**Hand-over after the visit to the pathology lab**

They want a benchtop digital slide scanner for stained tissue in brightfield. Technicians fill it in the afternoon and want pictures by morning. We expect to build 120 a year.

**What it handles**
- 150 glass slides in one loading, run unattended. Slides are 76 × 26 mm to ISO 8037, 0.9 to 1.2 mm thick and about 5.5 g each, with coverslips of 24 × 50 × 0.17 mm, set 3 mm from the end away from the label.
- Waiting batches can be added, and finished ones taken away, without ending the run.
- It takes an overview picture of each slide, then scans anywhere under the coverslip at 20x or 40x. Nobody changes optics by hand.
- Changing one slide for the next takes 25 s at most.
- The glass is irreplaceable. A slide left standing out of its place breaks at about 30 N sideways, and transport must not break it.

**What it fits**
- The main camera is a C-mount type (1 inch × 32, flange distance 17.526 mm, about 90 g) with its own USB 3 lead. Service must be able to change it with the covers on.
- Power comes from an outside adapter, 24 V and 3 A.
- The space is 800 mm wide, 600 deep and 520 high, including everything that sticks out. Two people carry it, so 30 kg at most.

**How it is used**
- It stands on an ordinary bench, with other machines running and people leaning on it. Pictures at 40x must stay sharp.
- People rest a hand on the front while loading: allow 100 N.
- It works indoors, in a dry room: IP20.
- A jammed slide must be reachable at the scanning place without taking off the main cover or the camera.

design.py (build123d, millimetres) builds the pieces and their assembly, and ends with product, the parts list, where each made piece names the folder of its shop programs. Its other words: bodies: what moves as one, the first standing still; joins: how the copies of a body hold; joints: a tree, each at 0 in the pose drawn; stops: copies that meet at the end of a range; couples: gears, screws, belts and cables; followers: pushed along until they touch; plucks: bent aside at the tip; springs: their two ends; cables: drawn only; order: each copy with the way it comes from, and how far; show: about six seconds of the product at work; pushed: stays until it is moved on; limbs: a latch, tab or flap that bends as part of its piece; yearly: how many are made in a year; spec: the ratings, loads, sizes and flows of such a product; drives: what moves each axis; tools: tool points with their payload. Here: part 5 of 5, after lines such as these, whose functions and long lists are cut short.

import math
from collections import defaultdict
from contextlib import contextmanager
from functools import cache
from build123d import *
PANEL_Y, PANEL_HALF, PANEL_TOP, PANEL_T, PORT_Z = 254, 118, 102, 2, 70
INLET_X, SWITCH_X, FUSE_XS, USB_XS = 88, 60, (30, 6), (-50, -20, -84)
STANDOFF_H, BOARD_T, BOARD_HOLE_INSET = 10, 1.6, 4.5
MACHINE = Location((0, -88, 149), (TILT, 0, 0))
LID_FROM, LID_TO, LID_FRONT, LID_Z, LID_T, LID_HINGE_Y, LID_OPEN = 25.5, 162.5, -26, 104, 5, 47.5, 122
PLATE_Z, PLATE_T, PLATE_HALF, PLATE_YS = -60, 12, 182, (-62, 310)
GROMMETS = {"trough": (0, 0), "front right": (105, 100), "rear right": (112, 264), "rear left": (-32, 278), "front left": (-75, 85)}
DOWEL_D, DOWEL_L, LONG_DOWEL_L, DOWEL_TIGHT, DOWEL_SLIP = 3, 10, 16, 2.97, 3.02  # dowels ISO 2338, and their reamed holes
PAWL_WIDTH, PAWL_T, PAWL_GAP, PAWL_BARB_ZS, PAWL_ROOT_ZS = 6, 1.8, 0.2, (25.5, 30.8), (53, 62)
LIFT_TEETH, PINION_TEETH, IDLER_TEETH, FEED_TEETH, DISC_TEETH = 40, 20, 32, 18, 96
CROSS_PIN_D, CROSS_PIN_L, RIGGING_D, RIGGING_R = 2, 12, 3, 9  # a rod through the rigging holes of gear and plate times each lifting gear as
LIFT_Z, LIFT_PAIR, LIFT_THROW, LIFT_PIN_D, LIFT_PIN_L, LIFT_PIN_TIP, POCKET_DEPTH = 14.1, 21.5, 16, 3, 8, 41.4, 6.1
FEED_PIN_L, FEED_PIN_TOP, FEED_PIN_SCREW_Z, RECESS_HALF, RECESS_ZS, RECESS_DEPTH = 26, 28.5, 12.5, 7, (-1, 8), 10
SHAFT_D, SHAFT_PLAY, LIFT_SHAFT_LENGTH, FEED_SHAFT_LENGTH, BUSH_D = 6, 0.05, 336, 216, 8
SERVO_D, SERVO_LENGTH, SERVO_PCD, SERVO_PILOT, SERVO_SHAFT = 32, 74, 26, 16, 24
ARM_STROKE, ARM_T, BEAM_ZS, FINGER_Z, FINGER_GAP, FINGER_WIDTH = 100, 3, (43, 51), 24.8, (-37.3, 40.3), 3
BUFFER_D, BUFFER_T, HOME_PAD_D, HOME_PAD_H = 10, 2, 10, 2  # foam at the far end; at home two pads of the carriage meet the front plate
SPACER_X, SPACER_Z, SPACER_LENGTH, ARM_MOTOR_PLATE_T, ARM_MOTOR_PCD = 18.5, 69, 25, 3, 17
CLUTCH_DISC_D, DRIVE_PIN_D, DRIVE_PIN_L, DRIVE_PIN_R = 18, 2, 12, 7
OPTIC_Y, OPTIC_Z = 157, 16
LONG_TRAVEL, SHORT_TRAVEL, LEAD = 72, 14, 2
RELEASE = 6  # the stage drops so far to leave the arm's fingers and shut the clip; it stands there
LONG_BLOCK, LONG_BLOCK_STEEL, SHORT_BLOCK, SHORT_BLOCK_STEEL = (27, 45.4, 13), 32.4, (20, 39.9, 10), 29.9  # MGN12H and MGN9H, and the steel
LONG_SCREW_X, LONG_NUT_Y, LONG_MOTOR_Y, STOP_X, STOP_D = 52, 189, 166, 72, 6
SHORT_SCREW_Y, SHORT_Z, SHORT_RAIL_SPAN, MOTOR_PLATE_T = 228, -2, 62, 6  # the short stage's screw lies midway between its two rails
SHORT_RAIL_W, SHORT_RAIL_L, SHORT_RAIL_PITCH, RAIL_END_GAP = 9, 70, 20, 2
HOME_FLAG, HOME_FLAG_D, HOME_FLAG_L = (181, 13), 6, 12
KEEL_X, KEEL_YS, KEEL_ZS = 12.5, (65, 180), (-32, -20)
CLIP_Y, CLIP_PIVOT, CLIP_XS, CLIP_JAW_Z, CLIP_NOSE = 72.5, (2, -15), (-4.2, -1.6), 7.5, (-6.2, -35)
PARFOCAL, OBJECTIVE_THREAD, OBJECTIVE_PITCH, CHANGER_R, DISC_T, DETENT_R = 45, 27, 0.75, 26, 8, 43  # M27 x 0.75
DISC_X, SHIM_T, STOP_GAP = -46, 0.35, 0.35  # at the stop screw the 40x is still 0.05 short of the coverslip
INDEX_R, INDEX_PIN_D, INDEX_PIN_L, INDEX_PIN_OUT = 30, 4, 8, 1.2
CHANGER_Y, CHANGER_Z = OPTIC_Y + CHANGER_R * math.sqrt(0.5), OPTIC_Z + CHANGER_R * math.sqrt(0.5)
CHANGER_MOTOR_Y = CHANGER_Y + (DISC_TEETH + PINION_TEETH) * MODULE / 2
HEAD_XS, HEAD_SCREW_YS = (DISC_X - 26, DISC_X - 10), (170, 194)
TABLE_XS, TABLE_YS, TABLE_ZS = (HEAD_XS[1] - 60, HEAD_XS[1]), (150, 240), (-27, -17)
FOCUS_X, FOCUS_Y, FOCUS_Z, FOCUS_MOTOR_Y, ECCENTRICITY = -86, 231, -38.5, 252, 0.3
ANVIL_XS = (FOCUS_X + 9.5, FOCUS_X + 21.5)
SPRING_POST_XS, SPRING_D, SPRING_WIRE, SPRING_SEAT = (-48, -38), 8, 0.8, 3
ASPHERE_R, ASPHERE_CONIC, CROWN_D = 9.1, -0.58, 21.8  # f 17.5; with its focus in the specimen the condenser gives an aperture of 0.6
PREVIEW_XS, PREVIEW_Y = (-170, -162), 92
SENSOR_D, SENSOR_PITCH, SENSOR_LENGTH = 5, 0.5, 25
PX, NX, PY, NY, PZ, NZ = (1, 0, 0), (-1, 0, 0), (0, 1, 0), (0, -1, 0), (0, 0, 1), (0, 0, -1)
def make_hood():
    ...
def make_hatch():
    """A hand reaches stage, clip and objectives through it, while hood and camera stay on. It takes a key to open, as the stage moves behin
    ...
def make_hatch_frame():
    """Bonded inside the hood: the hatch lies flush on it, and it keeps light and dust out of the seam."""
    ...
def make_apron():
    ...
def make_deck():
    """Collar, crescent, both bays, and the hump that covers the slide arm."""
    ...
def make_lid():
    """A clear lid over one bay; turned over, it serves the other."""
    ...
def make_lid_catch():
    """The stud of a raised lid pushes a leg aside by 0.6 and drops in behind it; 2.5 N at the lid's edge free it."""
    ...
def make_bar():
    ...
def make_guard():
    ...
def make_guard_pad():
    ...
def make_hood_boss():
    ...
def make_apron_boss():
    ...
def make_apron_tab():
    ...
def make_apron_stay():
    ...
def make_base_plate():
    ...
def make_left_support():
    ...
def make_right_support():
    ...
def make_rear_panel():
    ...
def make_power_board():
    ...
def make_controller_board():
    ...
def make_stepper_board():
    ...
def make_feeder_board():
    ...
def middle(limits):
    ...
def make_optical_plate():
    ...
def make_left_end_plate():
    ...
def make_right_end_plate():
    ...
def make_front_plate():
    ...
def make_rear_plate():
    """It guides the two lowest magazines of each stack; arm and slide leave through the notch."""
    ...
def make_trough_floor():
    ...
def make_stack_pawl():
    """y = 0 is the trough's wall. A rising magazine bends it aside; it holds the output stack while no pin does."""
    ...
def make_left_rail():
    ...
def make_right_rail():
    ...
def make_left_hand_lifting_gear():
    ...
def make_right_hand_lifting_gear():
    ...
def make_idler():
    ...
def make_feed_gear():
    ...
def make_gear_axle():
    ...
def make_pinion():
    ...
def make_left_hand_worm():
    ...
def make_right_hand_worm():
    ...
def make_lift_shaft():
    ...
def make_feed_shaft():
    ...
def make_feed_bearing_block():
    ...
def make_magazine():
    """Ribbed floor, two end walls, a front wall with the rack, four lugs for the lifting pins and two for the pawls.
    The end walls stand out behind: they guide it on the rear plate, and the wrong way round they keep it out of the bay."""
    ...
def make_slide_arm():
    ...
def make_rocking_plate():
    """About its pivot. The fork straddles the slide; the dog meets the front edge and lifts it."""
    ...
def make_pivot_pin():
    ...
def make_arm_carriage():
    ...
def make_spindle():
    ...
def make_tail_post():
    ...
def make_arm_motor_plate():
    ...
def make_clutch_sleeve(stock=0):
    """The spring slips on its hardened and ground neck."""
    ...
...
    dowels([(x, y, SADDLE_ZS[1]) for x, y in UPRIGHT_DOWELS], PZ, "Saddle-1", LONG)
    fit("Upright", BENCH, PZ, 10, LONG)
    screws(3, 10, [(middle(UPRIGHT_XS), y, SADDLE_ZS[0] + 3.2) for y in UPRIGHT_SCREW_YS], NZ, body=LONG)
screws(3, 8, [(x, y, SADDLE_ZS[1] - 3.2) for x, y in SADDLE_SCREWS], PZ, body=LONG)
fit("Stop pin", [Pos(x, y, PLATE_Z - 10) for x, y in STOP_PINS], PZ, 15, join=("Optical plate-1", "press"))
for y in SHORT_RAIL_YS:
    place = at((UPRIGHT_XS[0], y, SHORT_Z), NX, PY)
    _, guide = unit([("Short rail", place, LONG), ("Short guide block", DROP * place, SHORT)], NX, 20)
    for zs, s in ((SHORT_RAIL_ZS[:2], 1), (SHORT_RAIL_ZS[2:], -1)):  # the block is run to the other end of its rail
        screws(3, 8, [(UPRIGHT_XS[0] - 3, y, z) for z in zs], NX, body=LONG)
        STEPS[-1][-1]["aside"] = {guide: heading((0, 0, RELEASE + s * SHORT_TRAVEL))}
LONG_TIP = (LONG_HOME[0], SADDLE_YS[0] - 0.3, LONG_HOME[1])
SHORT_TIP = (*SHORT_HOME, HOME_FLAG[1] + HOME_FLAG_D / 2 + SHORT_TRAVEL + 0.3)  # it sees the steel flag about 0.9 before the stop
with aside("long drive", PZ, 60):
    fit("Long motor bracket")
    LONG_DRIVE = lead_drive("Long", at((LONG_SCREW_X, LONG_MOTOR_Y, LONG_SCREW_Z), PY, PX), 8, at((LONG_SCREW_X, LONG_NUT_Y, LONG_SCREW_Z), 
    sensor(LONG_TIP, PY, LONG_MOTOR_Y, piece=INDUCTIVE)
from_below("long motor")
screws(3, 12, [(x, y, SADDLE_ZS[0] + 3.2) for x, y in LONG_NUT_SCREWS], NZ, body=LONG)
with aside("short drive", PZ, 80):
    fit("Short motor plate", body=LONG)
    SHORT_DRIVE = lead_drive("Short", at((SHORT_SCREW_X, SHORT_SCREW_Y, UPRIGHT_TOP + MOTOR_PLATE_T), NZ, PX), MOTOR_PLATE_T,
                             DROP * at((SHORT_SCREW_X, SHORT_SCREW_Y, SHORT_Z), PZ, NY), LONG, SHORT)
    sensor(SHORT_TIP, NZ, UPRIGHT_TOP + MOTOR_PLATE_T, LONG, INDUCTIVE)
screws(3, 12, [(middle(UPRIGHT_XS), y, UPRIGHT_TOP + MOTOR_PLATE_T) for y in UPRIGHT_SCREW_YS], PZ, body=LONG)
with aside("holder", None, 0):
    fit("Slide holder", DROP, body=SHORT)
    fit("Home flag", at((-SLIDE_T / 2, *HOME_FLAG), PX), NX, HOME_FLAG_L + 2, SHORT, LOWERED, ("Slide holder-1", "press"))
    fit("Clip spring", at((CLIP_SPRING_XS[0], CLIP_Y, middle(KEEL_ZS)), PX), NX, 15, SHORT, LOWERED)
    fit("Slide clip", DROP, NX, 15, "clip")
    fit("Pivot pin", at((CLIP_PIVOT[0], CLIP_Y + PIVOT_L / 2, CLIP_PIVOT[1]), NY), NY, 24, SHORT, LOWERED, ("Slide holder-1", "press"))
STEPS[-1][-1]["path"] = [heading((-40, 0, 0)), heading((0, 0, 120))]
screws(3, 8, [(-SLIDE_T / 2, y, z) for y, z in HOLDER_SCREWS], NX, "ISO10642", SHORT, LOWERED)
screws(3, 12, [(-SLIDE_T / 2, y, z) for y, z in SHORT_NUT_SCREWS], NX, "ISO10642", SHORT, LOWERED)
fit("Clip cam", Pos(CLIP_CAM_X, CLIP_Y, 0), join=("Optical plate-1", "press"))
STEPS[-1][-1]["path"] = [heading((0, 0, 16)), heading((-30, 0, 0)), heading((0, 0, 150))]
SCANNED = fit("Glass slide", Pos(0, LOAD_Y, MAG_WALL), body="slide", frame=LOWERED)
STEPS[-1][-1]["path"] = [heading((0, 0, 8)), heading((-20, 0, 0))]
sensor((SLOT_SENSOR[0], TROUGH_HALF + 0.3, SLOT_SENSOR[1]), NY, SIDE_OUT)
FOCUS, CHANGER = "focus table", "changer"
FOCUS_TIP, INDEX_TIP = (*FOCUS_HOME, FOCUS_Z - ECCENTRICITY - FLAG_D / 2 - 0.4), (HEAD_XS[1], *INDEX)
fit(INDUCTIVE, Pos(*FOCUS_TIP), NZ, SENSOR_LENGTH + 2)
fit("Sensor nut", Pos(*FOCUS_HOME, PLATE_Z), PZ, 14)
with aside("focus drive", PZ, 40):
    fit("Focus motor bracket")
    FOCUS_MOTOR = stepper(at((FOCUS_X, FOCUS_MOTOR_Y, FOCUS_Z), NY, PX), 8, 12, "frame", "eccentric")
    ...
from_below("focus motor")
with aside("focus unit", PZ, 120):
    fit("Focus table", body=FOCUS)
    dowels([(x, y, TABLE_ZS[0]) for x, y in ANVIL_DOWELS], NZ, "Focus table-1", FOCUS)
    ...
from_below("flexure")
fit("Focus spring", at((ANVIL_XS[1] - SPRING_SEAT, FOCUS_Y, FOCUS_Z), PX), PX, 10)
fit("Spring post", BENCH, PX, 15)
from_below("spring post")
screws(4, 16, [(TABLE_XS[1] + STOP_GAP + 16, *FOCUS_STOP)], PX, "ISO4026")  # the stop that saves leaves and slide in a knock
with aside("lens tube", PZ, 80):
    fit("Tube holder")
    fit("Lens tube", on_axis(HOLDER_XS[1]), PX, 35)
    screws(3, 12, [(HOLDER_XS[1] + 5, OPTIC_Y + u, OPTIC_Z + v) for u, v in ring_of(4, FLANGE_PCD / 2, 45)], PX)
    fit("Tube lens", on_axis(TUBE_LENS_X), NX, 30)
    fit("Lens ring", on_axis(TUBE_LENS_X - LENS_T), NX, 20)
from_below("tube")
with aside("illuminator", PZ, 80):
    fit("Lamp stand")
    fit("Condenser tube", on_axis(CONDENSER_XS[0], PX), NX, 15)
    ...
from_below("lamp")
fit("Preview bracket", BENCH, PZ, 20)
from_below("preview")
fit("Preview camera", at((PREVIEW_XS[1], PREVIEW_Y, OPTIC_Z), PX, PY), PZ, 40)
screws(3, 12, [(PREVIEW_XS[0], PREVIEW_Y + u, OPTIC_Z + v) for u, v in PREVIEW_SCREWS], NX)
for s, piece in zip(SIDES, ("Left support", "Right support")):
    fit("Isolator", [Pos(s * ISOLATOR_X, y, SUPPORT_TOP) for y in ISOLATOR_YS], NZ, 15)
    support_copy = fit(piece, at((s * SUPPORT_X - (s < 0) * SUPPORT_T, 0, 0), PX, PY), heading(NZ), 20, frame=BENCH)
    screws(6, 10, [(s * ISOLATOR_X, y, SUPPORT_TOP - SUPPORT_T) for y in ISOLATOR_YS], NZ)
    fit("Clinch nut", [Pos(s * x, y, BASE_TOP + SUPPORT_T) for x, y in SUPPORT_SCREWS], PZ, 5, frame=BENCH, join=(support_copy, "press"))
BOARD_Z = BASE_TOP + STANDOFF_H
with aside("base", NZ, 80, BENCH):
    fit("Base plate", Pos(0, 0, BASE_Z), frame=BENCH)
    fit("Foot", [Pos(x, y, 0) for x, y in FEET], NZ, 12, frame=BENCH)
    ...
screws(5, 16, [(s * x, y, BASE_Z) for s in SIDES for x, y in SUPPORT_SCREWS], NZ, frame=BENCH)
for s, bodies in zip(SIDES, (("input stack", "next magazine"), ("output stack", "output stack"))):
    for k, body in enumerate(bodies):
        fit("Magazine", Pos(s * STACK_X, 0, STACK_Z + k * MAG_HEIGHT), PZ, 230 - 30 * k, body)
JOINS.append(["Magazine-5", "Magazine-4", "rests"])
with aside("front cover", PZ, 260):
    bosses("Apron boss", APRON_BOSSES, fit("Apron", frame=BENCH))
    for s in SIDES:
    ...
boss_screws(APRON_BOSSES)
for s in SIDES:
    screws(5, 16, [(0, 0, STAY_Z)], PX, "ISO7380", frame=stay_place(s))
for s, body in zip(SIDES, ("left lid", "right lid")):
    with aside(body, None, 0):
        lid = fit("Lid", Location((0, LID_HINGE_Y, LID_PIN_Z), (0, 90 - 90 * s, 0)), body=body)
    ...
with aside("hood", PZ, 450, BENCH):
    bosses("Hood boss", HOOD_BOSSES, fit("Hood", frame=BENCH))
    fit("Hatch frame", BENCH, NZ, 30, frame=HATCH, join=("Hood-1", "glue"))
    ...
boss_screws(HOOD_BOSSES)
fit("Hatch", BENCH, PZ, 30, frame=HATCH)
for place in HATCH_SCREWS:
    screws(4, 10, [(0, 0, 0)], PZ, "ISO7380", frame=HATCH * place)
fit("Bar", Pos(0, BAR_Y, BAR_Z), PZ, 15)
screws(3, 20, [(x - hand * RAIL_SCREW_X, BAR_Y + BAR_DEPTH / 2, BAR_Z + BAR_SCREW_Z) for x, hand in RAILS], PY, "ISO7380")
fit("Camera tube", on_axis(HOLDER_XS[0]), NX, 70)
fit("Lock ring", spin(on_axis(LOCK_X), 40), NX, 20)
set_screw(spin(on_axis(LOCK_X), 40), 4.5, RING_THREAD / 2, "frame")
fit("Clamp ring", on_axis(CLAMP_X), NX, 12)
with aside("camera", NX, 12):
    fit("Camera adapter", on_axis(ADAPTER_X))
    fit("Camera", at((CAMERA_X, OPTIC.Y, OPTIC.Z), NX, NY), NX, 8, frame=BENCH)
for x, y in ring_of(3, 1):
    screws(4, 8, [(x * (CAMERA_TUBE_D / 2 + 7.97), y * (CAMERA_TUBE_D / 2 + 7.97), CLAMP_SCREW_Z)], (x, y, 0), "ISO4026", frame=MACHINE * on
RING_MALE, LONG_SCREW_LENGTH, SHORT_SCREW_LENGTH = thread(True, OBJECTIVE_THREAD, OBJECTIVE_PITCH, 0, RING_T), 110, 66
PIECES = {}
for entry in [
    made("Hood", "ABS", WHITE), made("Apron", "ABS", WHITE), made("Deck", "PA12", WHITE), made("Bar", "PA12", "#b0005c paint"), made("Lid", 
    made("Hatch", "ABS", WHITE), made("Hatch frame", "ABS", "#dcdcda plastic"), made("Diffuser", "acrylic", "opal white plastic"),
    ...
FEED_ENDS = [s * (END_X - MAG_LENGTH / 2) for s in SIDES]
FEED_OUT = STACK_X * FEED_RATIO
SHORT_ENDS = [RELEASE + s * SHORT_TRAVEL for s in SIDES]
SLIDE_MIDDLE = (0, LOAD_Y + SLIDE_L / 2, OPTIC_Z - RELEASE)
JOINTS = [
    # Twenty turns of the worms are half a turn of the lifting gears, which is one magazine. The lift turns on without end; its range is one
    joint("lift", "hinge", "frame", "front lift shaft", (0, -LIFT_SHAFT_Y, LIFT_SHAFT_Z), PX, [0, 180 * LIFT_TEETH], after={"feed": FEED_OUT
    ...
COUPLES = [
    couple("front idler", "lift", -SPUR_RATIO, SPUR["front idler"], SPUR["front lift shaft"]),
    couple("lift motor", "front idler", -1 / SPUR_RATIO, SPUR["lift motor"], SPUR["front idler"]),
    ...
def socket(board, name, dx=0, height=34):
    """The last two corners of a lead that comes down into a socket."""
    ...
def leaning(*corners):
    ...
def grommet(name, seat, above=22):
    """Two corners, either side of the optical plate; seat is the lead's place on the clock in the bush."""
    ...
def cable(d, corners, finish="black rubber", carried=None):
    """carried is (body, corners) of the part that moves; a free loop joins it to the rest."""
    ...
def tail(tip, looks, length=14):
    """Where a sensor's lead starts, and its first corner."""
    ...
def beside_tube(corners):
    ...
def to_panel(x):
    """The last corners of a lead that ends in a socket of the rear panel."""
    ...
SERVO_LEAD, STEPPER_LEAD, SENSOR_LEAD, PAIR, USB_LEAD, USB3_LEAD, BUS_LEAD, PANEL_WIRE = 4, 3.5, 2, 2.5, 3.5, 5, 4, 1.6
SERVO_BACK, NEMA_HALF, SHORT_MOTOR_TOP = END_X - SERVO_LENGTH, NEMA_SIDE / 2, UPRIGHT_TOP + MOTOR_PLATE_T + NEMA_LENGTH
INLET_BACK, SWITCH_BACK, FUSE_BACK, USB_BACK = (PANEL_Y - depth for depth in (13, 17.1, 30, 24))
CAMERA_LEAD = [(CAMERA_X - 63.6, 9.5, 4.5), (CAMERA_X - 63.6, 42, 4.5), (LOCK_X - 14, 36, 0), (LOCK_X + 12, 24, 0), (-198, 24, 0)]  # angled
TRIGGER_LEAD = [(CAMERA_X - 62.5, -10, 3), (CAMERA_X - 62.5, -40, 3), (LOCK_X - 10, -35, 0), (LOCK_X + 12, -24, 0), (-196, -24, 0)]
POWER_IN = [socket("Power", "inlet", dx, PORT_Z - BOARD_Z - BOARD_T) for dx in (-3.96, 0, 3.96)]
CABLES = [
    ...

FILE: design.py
    cable(SENSOR_LEAD, [*tail(LONG_TIP, PY, 34), *grommet("front right", 1, 17), *socket("Stepper", "long home")], "grey rubber"),

    cable(PAIR, [*leaning((LED_X - BOARD_T - 1.4, OPTIC_Y, OPTIC_Z - 10), (LED_X - BOARD_T - 1.4, OPTIC_Y, -30)), *grommet("front right", 3), *socket("Controller", "lamp", height=52)]),
    cable(STEPPER_LEAD, [*grommet("rear right", 9, 70), (60, 120, 100), *socket("Stepper", "short", height=28)],
          carried=(LONG, leaning(*[(SHORT_SCREW_X + NEMA_HALF + k, SHORT_SCREW_Y, SHORT_MOTOR_TOP - 7) for k in (0, 8)]))),
    cable(SENSOR_LEAD, [*grommet("rear right", 3, 70), *socket("Stepper", "short home", height=56)], "grey rubber",
          carried=(LONG, [*tail(SHORT_TIP, NZ, 25), *leaning(*[(SHORT_SCREW_X + k, SHORT_SCREW_Y, SHORT_MOTOR_TOP + 5.3) for k in (0, 30)])])),
    cable(STEPPER_LEAD, [*leaning((FOCUS_X + NEMA_HALF, GROMMETS["rear left"][1], FOCUS_Z)), *grommet("rear left", 9, FOCUS_Z - PLATE_Z), (20, 130, 100), *socket("Stepper", "focus", height=24)]),
    cable(SENSOR_LEAD, [*tail(FOCUS_TIP, PZ), *socket("Stepper", "focus home", height=60)], "grey rubber"),
    cable(STEPPER_LEAD, [*grommet("rear left", 1, 50), (30, 150, 130), *socket("Stepper", "changer", height=28)],
          carried=(FOCUS, leaning((HEAD_XS[0] - 28, CHANGER_MOTOR_Y + NEMA_HALF, CHANGER_Z), (HEAD_XS[0] - 28, CHANGER_MOTOR_Y + NEMA_HALF + 6, CHANGER_Z)))),
    cable(SENSOR_LEAD, [*grommet("rear left", 7, 40), *socket("Stepper", "index", height=66)], "grey rubber",
          carried=(FOCUS, [*tail(INDEX_TIP, PX), *leaning((HEAD_XS[0] - 23, INDEX[0] + 12, 2), (HEAD_XS[0] - 23, TABLE_YS[1], 2))])),
    cable(USB_LEAD, [*leaning((PREVIEW_XS[1] + 11, PREVIEW_Y, OPTIC_Z - 15), (PREVIEW_XS[1] + 11, PREVIEW_Y, -34)), *grommet("front left", 9, 26), *to_panel(USB_XS[2])]),
    cable(USB3_LEAD, [*beside_tube(CAMERA_LEAD), *leaning((-194, 174, -34), (-190, 119, -34), (-110, 119, -34)), *grommet("front left", 1, 26), *to_panel(USB_XS[1])]),
    cable(PAIR, [*beside_tube(TRIGGER_LEAD), *leaning((-184, 119, -20), (-120, 119, -20), (-96, 106, -24)), *grommet("front left", 11, 26), (-40, 70, 112), *socket("Stepper", "trigger", height=62)]),
    cable(USB_LEAD, [(USB_XS[0], USB_BACK, PORT_Z), *socket("Controller", "usb", height=PORT_Z - BOARD_Z - BOARD_T)]),
    *[cable(BUS_LEAD, socket("Power", f"bus {k + 1}", height=height)[::-1] + socket(board, "bus", height=height), "grey rubber")
      for k, (board, height) in enumerate((("Controller", 28), ("Feeder", 36), ("Stepper", 30)))],
    cable(PANEL_WIRE, [(INLET_X - 1.5, INLET_BACK, PORT_Z), (INLET_X - 1.5, 226, PORT_Z), (SWITCH_X + 2.5, 226, PORT_Z), (SWITCH_X + 2.5, SWITCH_BACK, PORT_Z)], "red plastic"),
    cable(PANEL_WIRE, [(SWITCH_X - 2.5, SWITCH_BACK, PORT_Z), (SWITCH_X - 2.5, 228, PORT_Z), (FUSE_XS[0] + 5, 228, PORT_Z)], "red plastic"),
    cable(PANEL_WIRE, [(FUSE_XS[0] - 5, 228, PORT_Z), (FUSE_XS[1] + 5, 228, PORT_Z)], "red plastic"),
    *[cable(PANEL_WIRE, [(x, FUSE_BACK, PORT_Z), (x, y, PORT_Z), *plug], "red plastic") for x, y, plug in zip(FUSE_XS, (214, 200), POWER_IN[1::-1])],
    cable(PANEL_WIRE, [(INLET_X + 1.5, INLET_BACK, PORT_Z), (INLET_X + 1.5, 210, PORT_Z), *POWER_IN[2]], "black plastic"),
]


def arm_stroke(start, end, steps=64, seconds=1):
    return [{"move": {"arm": start + (end - start) * (k + 1) / steps}, "seconds": seconds / steps, "steady": True} for k in range(steps)]


def fields(short, longs):
    """The stage stops on each field, and the camera is triggered."""
    return [{"move": {"stage long": long, "stage short": short, "focus": 20 + 20 * (k % 2)}, "seconds": 0.15} for k, long in enumerate(longs)]


def placed(name, shape):
    return [place * shape for place in PLACES[name]]


if __name__ == "__main__":
    assembly = Compound(children=[
        *placed("Optical plate", make_optical_plate()),  # Optical plate
        *placed("Right end plate", make_right_end_plate()),  # Right end plate
        *placed("Lift shaft", make_lift_shaft()),  # Lift shaft
        *placed("Right-hand worm", make_right_hand_worm()),  # Right-hand worm
        *placed("Left-hand worm", make_left_hand_worm()),  # Left-hand worm
        *placed("Trough floor", make_trough_floor()),  # Trough floor
        *placed("Magazine", make_magazine()),  # Magazine
        *placed("Rear plate", make_rear_plate()),  # Rear plate
        *placed("Left-hand lifting gear", make_left_hand_lifting_gear()),  # Left-hand lifting gear
        *placed("Gear axle", make_gear_axle()),  # Gear axle
        *placed("Right-hand lifting gear", make_right_hand_lifting_gear()),  # Right-hand lifting gear
        *placed("Stack pawl", make_stack_pawl()),  # Stack pawl
        *placed("Front plate", make_front_plate()),  # Front plate
        *placed("Feed gear", make_feed_gear()),  # Feed gear
        *placed("Feed bearing block", make_feed_bearing_block()),  # Feed bearing block
        *placed("Feed shaft", make_feed_shaft()),  # Feed shaft
        *placed("Left end plate", make_left_end_plate()),  # Left end plate
        *placed("Pinion", make_pinion()),  # Pinion
        *placed("Idler", make_idler()),  # Idler
        *placed("Left rail", make_left_rail()),  # Left rail
        *placed("Right rail", make_right_rail()),  # Right rail
        *placed("Arm carriage", make_arm_carriage()),  # Arm carriage
        *placed("Slide arm", make_slide_arm()),  # Slide arm
        *placed("Rocking plate", make_rocking_plate()),  # Rocking plate
        *placed("Pivot pin", make_pivot_pin()),  # Pivot pin
        *placed("Spindle", make_spindle()),  # Spindle
        *placed("Tail post", make_tail_post()),  # Tail post
        *placed("Clutch disc", make_clutch_disc()),  # Clutch disc
        *placed("Arm motor plate", make_arm_motor_plate()),  # Arm motor plate
        *placed("Clutch sleeve", make_clutch_sleeve()),  # Clutch sleeve
        *placed("Clutch spring", make_clutch_spring()),  # Clutch spring
        *placed("Saddle", make_saddle()),  # Saddle
        *placed("Upright", make_upright()),  # Upright
        *placed("Long motor bracket", make_long_motor_bracket()),  # Long motor bracket
        *placed("Nut bracket", make_nut_bracket()),  # Nut bracket
        *placed("Short motor plate", make_short_motor_plate()),  # Short motor plate
        *placed("Slide holder", make_slide_holder()),  # Slide holder
        *placed("Slide clip", make_slide_clip()),  # Slide clip
        *placed("Clip spring", make_clip_spring()),  # Clip spring
        *placed("Clip cam", make_clip_cam()),  # Clip cam
        *placed("Focus table", make_focus_table()),  # Focus table
        *placed("Focus anvil", make_focus_anvil()),  # Focus anvil
        *placed("Focus head", make_focus_head()),  # Focus head
        *placed("Focus leaf", make_focus_leaf()),  # Focus leaf
        *placed("Leaf clamp", make_leaf_clamp()),  # Leaf clamp
        *placed("Flexure foot", make_flexure_foot()),  # Flexure foot
        *placed("Preload ring", make_preload_ring()),  # Preload ring
        *placed("Changer disc", make_changer_disc()),  # Changer disc
        *placed("Changer shaft", make_changer_shaft()),  # Changer shaft
        *placed("Detent seat", make_detent_seat()),  # Detent seat
        *placed("Hub washer", make_hub_washer()),  # Hub washer
        *placed("Changer pinion", make_changer_pinion()),  # Changer pinion
        *placed("Focus motor bracket", make_focus_motor_bracket()),  # Focus motor bracket
        *placed("Eccentric", make_eccentric()),  # Eccentric
        *placed("Focus spring", make_focus_spring()),  # Focus spring
        *placed("Spring post", make_spring_post()),  # Spring post
        *placed("Tube holder", make_tube_holder()),  # Tube holder
        *placed("Lens tube", make_lens_tube()),  # Lens tube
        *placed("Lens ring", make_lens_ring()),  # Lens ring
        *placed("Lamp stand", make_lamp_stand()),  # Lamp stand
        *placed("Condenser tube", make_condenser_tube()),  # Condenser tube
        *placed("Heat sink", make_heat_sink()),  # Heat sink
        *placed("LED board", make_led_board()),  # LED board
        *placed("Diffuser", make_diffuser()),  # Diffuser
        *placed("Preview bracket", make_preview_bracket()),  # Preview bracket
        *placed("Left support", make_left_support()),  # Left support
        *placed("Right support", make_right_support()),  # Right support
        *placed("Base plate", make_base_plate()),  # Base plate
        *placed("Apron stay", make_apron_stay()),  # Apron stay
        *placed("Rear panel", make_rear_panel()),  # Rear panel
        *placed("Power board", make_power_board()),  # Power board
        *placed("Controller board", make_controller_board()),  # Controller board
        *placed("Stepper board", make_stepper_board()),  # Stepper board
        *placed("Feeder board", make_feeder_board()),  # Feeder board
        *placed("Apron", make_apron()),  # Apron
        *placed("Apron boss", make_apron_boss()),  # Apron boss
        *placed("Apron tab", make_apron_tab()),  # Apron tab
        *placed("Deck", make_deck()),  # Deck
        *placed("Lid catch", make_lid_catch()),  # Lid catch
        *placed("Lid", make_lid()),  # Lid
        *placed("Hood", make_hood()),  # Hood
        *placed("Hood boss", make_hood_boss()),  # Hood boss
        *placed("Hatch frame", make_hatch_frame()),  # Hatch frame
        *placed("Hatch", make_hatch()),  # Hatch
        *placed("Guard", make_guard()),  # Guard
        *placed("Guard pad", make_guard_pad()),  # Guard pad
        *placed("Bar", make_bar()),  # Bar
        *placed("Camera tube", make_camera_tube()),  # Camera tube
        *placed("Lock ring", make_lock_ring()),  # Lock ring
        *placed("Clamp ring", make_clamp_ring()),  # Clamp ring
        *placed("Camera adapter", make_camera_adapter()),  # Camera adapter
        *placed("Grommet", make_grommet()),  # Grommet
        *placed("Servomotor", make_servomotor()),  # Servomotor
        *placed("Servomotor shaft", motor_shaft(SHAFT_D - SHAFT_PLAY, SERVO_SHAFT)),  # Servomotor shaft
        *placed("Bush", make_bush()),  # Bush
        *placed("Sensor", make_sensor()),  # Sensor
        *placed("Inductive sensor", make_sensor()),  # Inductive sensor
        *placed("Sensor nut", make_nut(SENSOR_D, 8, 2.5)),  # Sensor nut
        *placed("Glass slide", make_slide()),  # Glass slide
        *placed("Lifting pin", make_dowel(LIFT_PIN_D, LIFT_PIN_L)),  # Lifting pin
        *placed("Feed gear pin", make_dowel(4, FEED_PIN_L)),  # Feed gear pin
        *placed("Dog", make_dowel(3, 20)),  # Dog
        *placed("Dowel", make_dowel(DOWEL_D, DOWEL_L)),  # Dowel
        *placed("Trough dowel", make_dowel(DOWEL_D, LONG_DOWEL_L)),  # Trough dowel
        *placed("Cross pin", tube_part(1.2, CROSS_PIN_D + 0.04, CROSS_PIN_L)),  # Cross pin
        *placed("Drive pin", make_dowel(DRIVE_PIN_D, DRIVE_PIN_L)),  # Drive pin
        *placed("Index pin", make_dowel(INDEX_PIN_D, INDEX_PIN_L)),  # Index pin
        *placed("Buffer", tube_part(6, BUFFER_D, BUFFER_T)),  # Buffer
        *placed("Bearing 686 inner ring", tube_part(6, 8.2, 5)),  # Bearing 686 inner ring
        *placed("Bearing 686 outer ring", tube_part(8.6, 13, 5)),  # Bearing 686 outer ring
        *placed("Shaft collar", make_collar()),  # Shaft collar
        *placed("Guide rod", make_dowel(6, 145)),  # Guide rod
        *placed("Backlight", make_backlight()),  # Backlight
        *placed("Spacer", tube_part(3.2, 6, SPACER_LENGTH)),  # Spacer
        *placed("Arm motor", make_arm_motor()),  # Arm motor
        *placed("Arm motor shaft", motor_shaft(2.98, 16)),  # Arm motor shaft
        *placed("Long rail", make_guide_rail(12, 8, 150, 25, 4.5)),  # Long rail
        *placed("Long guide block", make_guide_block(12, 8, LONG_BLOCK, LONG_BLOCK_STEEL, 3, (20, 20))),  # Long guide block
        *placed("Stop pin", make_dowel(STOP_D, 28)),  # Stop pin
        *placed("Short rail", make_guide_rail(SHORT_RAIL_W, 6.5, SHORT_RAIL_L, SHORT_RAIL_PITCH, 3.5)),  # Short rail
        *placed("Short guide block", make_guide_block(SHORT_RAIL_W, 6.5, SHORT_BLOCK, SHORT_BLOCK_STEEL, 2, (15, 16))),  # Short guide block
        *placed("Home flag", make_dowel(HOME_FLAG_D, HOME_FLAG_L)),  # Home flag
        *placed("Long stage motor", make_stepper(8)),  # Long stage motor
        *placed("Long lead screw", motor_shaft(8, LONG_SCREW_LENGTH)),  # Long lead screw
        *placed("Long lead nut", make_lead_nut()),  # Long lead nut
        *placed("Short stage motor", make_stepper(8)),  # Short stage motor
        *placed("Short lead screw", motor_shaft(8, SHORT_SCREW_LENGTH)),  # Short lead screw
        *placed("Short lead nut", make_lead_nut()),  # Short lead nut
        *placed("Stepper motor", make_stepper(5)),  # Stepper motor
        *placed("Stepper shaft", motor_shaft(4.98, 32)),  # Stepper shaft
        *placed("Bearing F688 inner ring", tube_part(8, 10.6, 5)),  # Bearing F688 inner ring
        *placed("Bearing F688 outer ring", make_flanged_ring()),  # Bearing F688 outer ring
        *placed("Changer nut", make_nut(8, 13, 4)),  # Changer nut
        *placed("Ball plunger", make_plunger()),  # Ball plunger
        *placed("Plunger ball", make_plunger_ball()),  # Plunger ball
        *placed("Parfocal shim", tube_part(OBJECTIVE_THREAD + 0.1, 30, SHIM_T)),  # Parfocal shim
        *placed("Objective 40x", make_objective(0.25)),  # Objective 40x
        *placed("Objective 20x", make_objective(0.55)),  # Objective 20x
        *placed("Cam bearing", tube_part(10, 19, 5)),  # Cam bearing
        *placed("Tube lens", make_lens(70)),  # Tube lens
        *placed("Condenser lens", make_lens(ASPHERE_R, ASPHERE_CONIC)),  # Condenser lens
        *placed("Collector lens", make_lens(ASPHERE_R, ASPHERE_CONIC)),  # Collector lens
        *placed("Preview camera", make_preview_camera()),  # Preview camera
        *placed("Isolator", make_isolator()),  # Isolator
        *placed("Clinch nut", make_clinch_nut()),  # Clinch nut
        *placed("Foot", make_foot()),  # Foot
        *placed("Switch", make_switch()),  # Switch
        *placed("Inlet", make_inlet()),  # Inlet
        *placed("Inlet nut", make_nut(8, 13, 4)),  # Inlet nut
        *placed("Motor fuse holder", make_fuse_holder()),  # Motor fuse holder
        *placed("Logic fuse holder", make_fuse_holder()),  # Logic fuse holder
        *placed("Fuse holder nut", make_nut(12, 18, 6)),  # Fuse holder nut
        *placed("USB socket", make_usb_socket(7.8)),  # USB socket
        *placed("USB 3 socket", make_usb_socket(10.8)),  # USB 3 socket
        *placed("USB socket nut", make_nut(18, 23, 4)),  # USB socket nut
        *placed("Standoff", make_standoff()),  # Standoff
        *placed("Insert", make_insert()),  # Insert
        *placed("Tapping screw", make_tapping_screw()),  # Tapping screw
        *placed("Inner lid pin", make_dowel(2, 14)),  # Inner lid pin
        *placed("Lid stud", make_lid_stud()),  # Lid stud
        *placed("Lid bumper", make_dowel(2, LID_T)),  # Lid bumper
        *placed("Outer lid pin", make_dowel(2, 28)),  # Outer lid pin
        *placed("Camera", make_camera()),  # Camera
        *placed("Button screw M3x10", make_screw("ISO7380", 3, 10)),  # Button screw M3x10
        *placed("Button screw M3x20", make_screw("ISO7380", 3, 20)),  # Button screw M3x20
        *placed("Button screw M4x10", make_screw("ISO7380", 4, 10)),  # Button screw M4x10
        *placed("Button screw M5x16", make_screw("ISO7380", 5, 16)),  # Button screw M5x16
        *placed("Cap screw M2x6", make_screw("ISO4762", 2, 6)),  # Cap screw M2x6
        *placed("Cap screw M3x10", make_screw("ISO4762", 3, 10)),  # Cap screw M3x10
        *placed("Cap screw M3x12", make_screw("ISO4762", 3, 12)),  # Cap screw M3x12
        *placed("Cap screw M3x16", make_screw("ISO4762", 3, 16)),  # Cap screw M3x16
        *placed("Cap screw M3x25", make_screw("ISO4762", 3, 25)),  # Cap screw M3x25
        *placed("Cap screw M3x35", make_screw("ISO4762", 3, 35)),  # Cap screw M3x35
        *placed("Cap screw M3x6", make_screw("ISO4762", 3, 6)),  # Cap screw M3x6
        *placed("Cap screw M3x8", make_screw("ISO4762", 3, 8)),  # Cap screw M3x8
        *placed("Cap screw M4x10", make_screw("ISO4762", 4, 10)),  # Cap screw M4x10
        *placed("Cap screw M4x12", make_screw("ISO4762", 4, 12)),  # Cap screw M4x12
        *placed("Cap screw M4x16", make_screw("ISO4762", 4, 16)),  # Cap screw M4x16
        *placed("Cap screw M4x20", make_screw("ISO4762", 4, 20)),  # Cap screw M4x20
        *placed("Cap screw M5x16", make_screw("ISO4762", 5, 16)),  # Cap screw M5x16
        *placed("Cap screw M6x10", make_screw("ISO4762", 6, 10)),  # Cap screw M6x10
        *placed("Countersunk screw M3x12", make_screw("ISO10642", 3, 12)),  # Countersunk screw M3x12
        *placed("Countersunk screw M3x16", make_screw("ISO10642", 3, 16)),  # Countersunk screw M3x16
        *placed("Countersunk screw M3x8", make_screw("ISO10642", 3, 8)),  # Countersunk screw M3x8
        *placed("Set screw M3x10", make_screw("ISO4026", 3, 10)),  # Set screw M3x10
        *placed("Set screw M3x4", make_screw("ISO4026", 3, 4)),  # Set screw M3x4
        *placed("Set screw M3x5", make_screw("ISO4026", 3, 5)),  # Set screw M3x5
        *placed("Set screw M4x16", make_screw("ISO4026", 4, 16)),  # Set screw M4x16
        *placed("Set screw M4x8", make_screw("ISO4026", 4, 8)),  # Set screw M4x8
    ])

product = {
    "name": "Digital slide scanner",
    "yearly": 120,
    "pieces": PIECES,
    "bodies": BODIES,
    "joins": JOINS,
    "joints": JOINTS,
    "couples": COUPLES,

    "followers": [
        {"joint": "input stack", "between": ["Magazine-2", LIFT_PINS[-1, 0][1]], "toward": -1},
        {"joint": "next magazine", "between": ["Magazine-3", "Magazine-2", LIFT_PINS[-1, 0][0]], "toward": -1},
        {"joint": "output stack", "between": ["Magazine-1", LIFT_PINS[-1, 3][0]], "toward": -1},
        {"joint": "rocking plate", "between": ["Rocking plate-1", "Dog-1"], "toward": -1},
        {"joint": "slide", "between": [SCANNED, "Slide arm-1"], "pushed": True},
        {"joint": "clip", "between": ["Slide clip-1", SCANNED, "Clip cam-1"], "toward": 1},
        *[{"joint": f"{word} pawl", "between": [f"{word} pawl", "Magazine-1"], "toward": -1} for word in LIFT_SIDES.values()],
        {"joint": "focus table", "between": ["Focus anvil-1", "Cam bearing-1"], "toward": -1},
        {"joint": "detent", "between": ["Plunger ball-1", *SEATS], "toward": 1},
    ],
    "limbs": [{"name": f"{word} pawl", "of": PAWLS[side], "box": [[-PAWL_WIDTH, -POCKET_DEPTH, PAWL_BARB_ZS[0] - 1], [PAWL_WIDTH, POCKET_DEPTH, PAWL_ROOT_ZS[0] - 3]],
               "at": point((0, PAWL_GAP + PAWL_T / 2, PAWL_ROOT_ZS[0] - 3), MACHINE * pawl_place(side)), "axis": heading((side, 0, 0)), "range": [0, 7]} for side, word in LIFT_SIDES.items()],
    "stops": [
        {"joint": "magazine", "at": FEED_ENDS[0], "between": ["Magazine-1", "Left end plate-1"]},
        {"joint": "magazine", "at": FEED_ENDS[1], "between": ["Magazine-1", "Right end plate-1"]},
        {"joint": "arm", "at": 0, "between": ["Arm carriage-1", "Front plate-1"]},
        {"joint": "arm", "at": ARM_STROKE, "between": ["Arm carriage-1", END_BUFFERS[0]]},
        {"joint": "stage long", "at": 0, "between": ["Saddle-1", "Stop pin-1"]},
        {"joint": "stage long", "at": LONG_TRAVEL, "between": ["Saddle-1", "Stop pin-2"]},
        {"joint": "stage short", "at": SHORT_ENDS[0], "between": ["Slide holder-1", "Saddle-1"]},
        {"joint": "stage short", "at": SHORT_ENDS[1], "between": ["Slide holder-1", "Short motor plate-1"]},
        *[{"joint": body, "at": 0, "between": [f"Lid-{k}", "Deck-1"]} for k, body in ((1, "left lid"), (2, "right lid"))],
    ],
    "plucks": [["Lid catch-1", "Lid stud-1"], ["Lid catch-1", "Lid stud-2"]],
    "springs": [{"copy": "Focus spring-1", "from": [FOCUS, point((ANVIL_XS[1] - SPRING_SEAT, FOCUS_Y, FOCUS_Z))], "to": ["frame", point((SPRING_POST_XS[0] + SPRING_SEAT, FOCUS_Y, FOCUS_Z))]},
                {"copy": "Clip spring-1", **{end: [body, point((x, CLIP_Y, middle(KEEL_ZS)), LOWERED)] for end, body, x in zip(("from", "to"), ("clip", SHORT), CLIP_SPRING_XS)}}],
    "drives": [
        {"joint": "lift", "by": LIFT_MOTOR, "rated": 0.03, "peak": 0.05, "speed": 2400},  # by the driver's current limit: 48 N at the pins, and 60 deg/s at the lifting gears
        {"joint": "feed", "by": FEED_SERVO, "rated": 0.02, "peak": 0.02, "speed": 2400},  # by the driver's current limit of 0.067 A: 15 N at the rack, half of what breaks a slide; 21 mm/s
        {"joint": "arm", "by": ARM_MOTOR, "rated": 10, "peak": 14, "speed": 50},  # the clutch slips at 12 N, both ways
        {"joint": "stage long", "by": LONG_DRIVE[:2], "rated": 60, "peak": 120, "speed": 20},
        {"joint": "stage short", "by": SHORT_DRIVE[:2], "rated": 60, "peak": 120, "speed": 20},
        {"joint": "focus", "by": FOCUS_MOTOR, "rated": 0.15, "peak": 0.22, "speed": 180},
        {"joint": "changer", "by": CHANGER_MOTOR, "rated": 0.7, "peak": 1, "speed": 90},
    ],
    "tools": [{"on": "Slide holder-1", "at": point(SLIDE_MIDDLE), "payload_kg": 0.006}],
    "cables": CABLES,
    "order": STEPS[0],
    "show": [
        {"move": {"arm": ARM_STROKE}, "seconds": 0.6},  # the arm reaches over the slide
        {"move": {"stage short": RELEASE}, "seconds": 0.2},  # the stage lifts it between the fingers, and the cam opens the clip
        *arm_stroke(ARM_STROKE, 0),  # it is drawn into the magazine
        *arm_stroke(0, ARM_STROKE),  # and pushed into the stage
        {"move": {"stage short": 0}, "seconds": 0.2},
        {"move": {"arm": 0}, "seconds": 0.5},
        *fields(RELEASE - 10, (24, 40, 55, 70)),  # it is scanned in rows
        *fields(RELEASE + 10, (70, 55, 40, 24)),
        {"move": {"focus": -90, "left lid": LID_OPEN}, "seconds": 0.3},  # the objective backs off to be changed
        {"move": {"changer": 180, "right lid": LID_OPEN}, "seconds": 0.5},
        {"move": {"feed": FEED_OUT}, "seconds": 0.8},  # a magazine goes out and up, and the next comes down
        *[{"move": {"lift": turn * LIFT_TEETH}, "seconds": 0.25, "steady": True} for turn in (45, 90, 140, 180)],
    ],
    "spec": {"size": [700, 530, 460], "grams": 26000, "volts": 24, "watts": 72, "ip": 20},
}
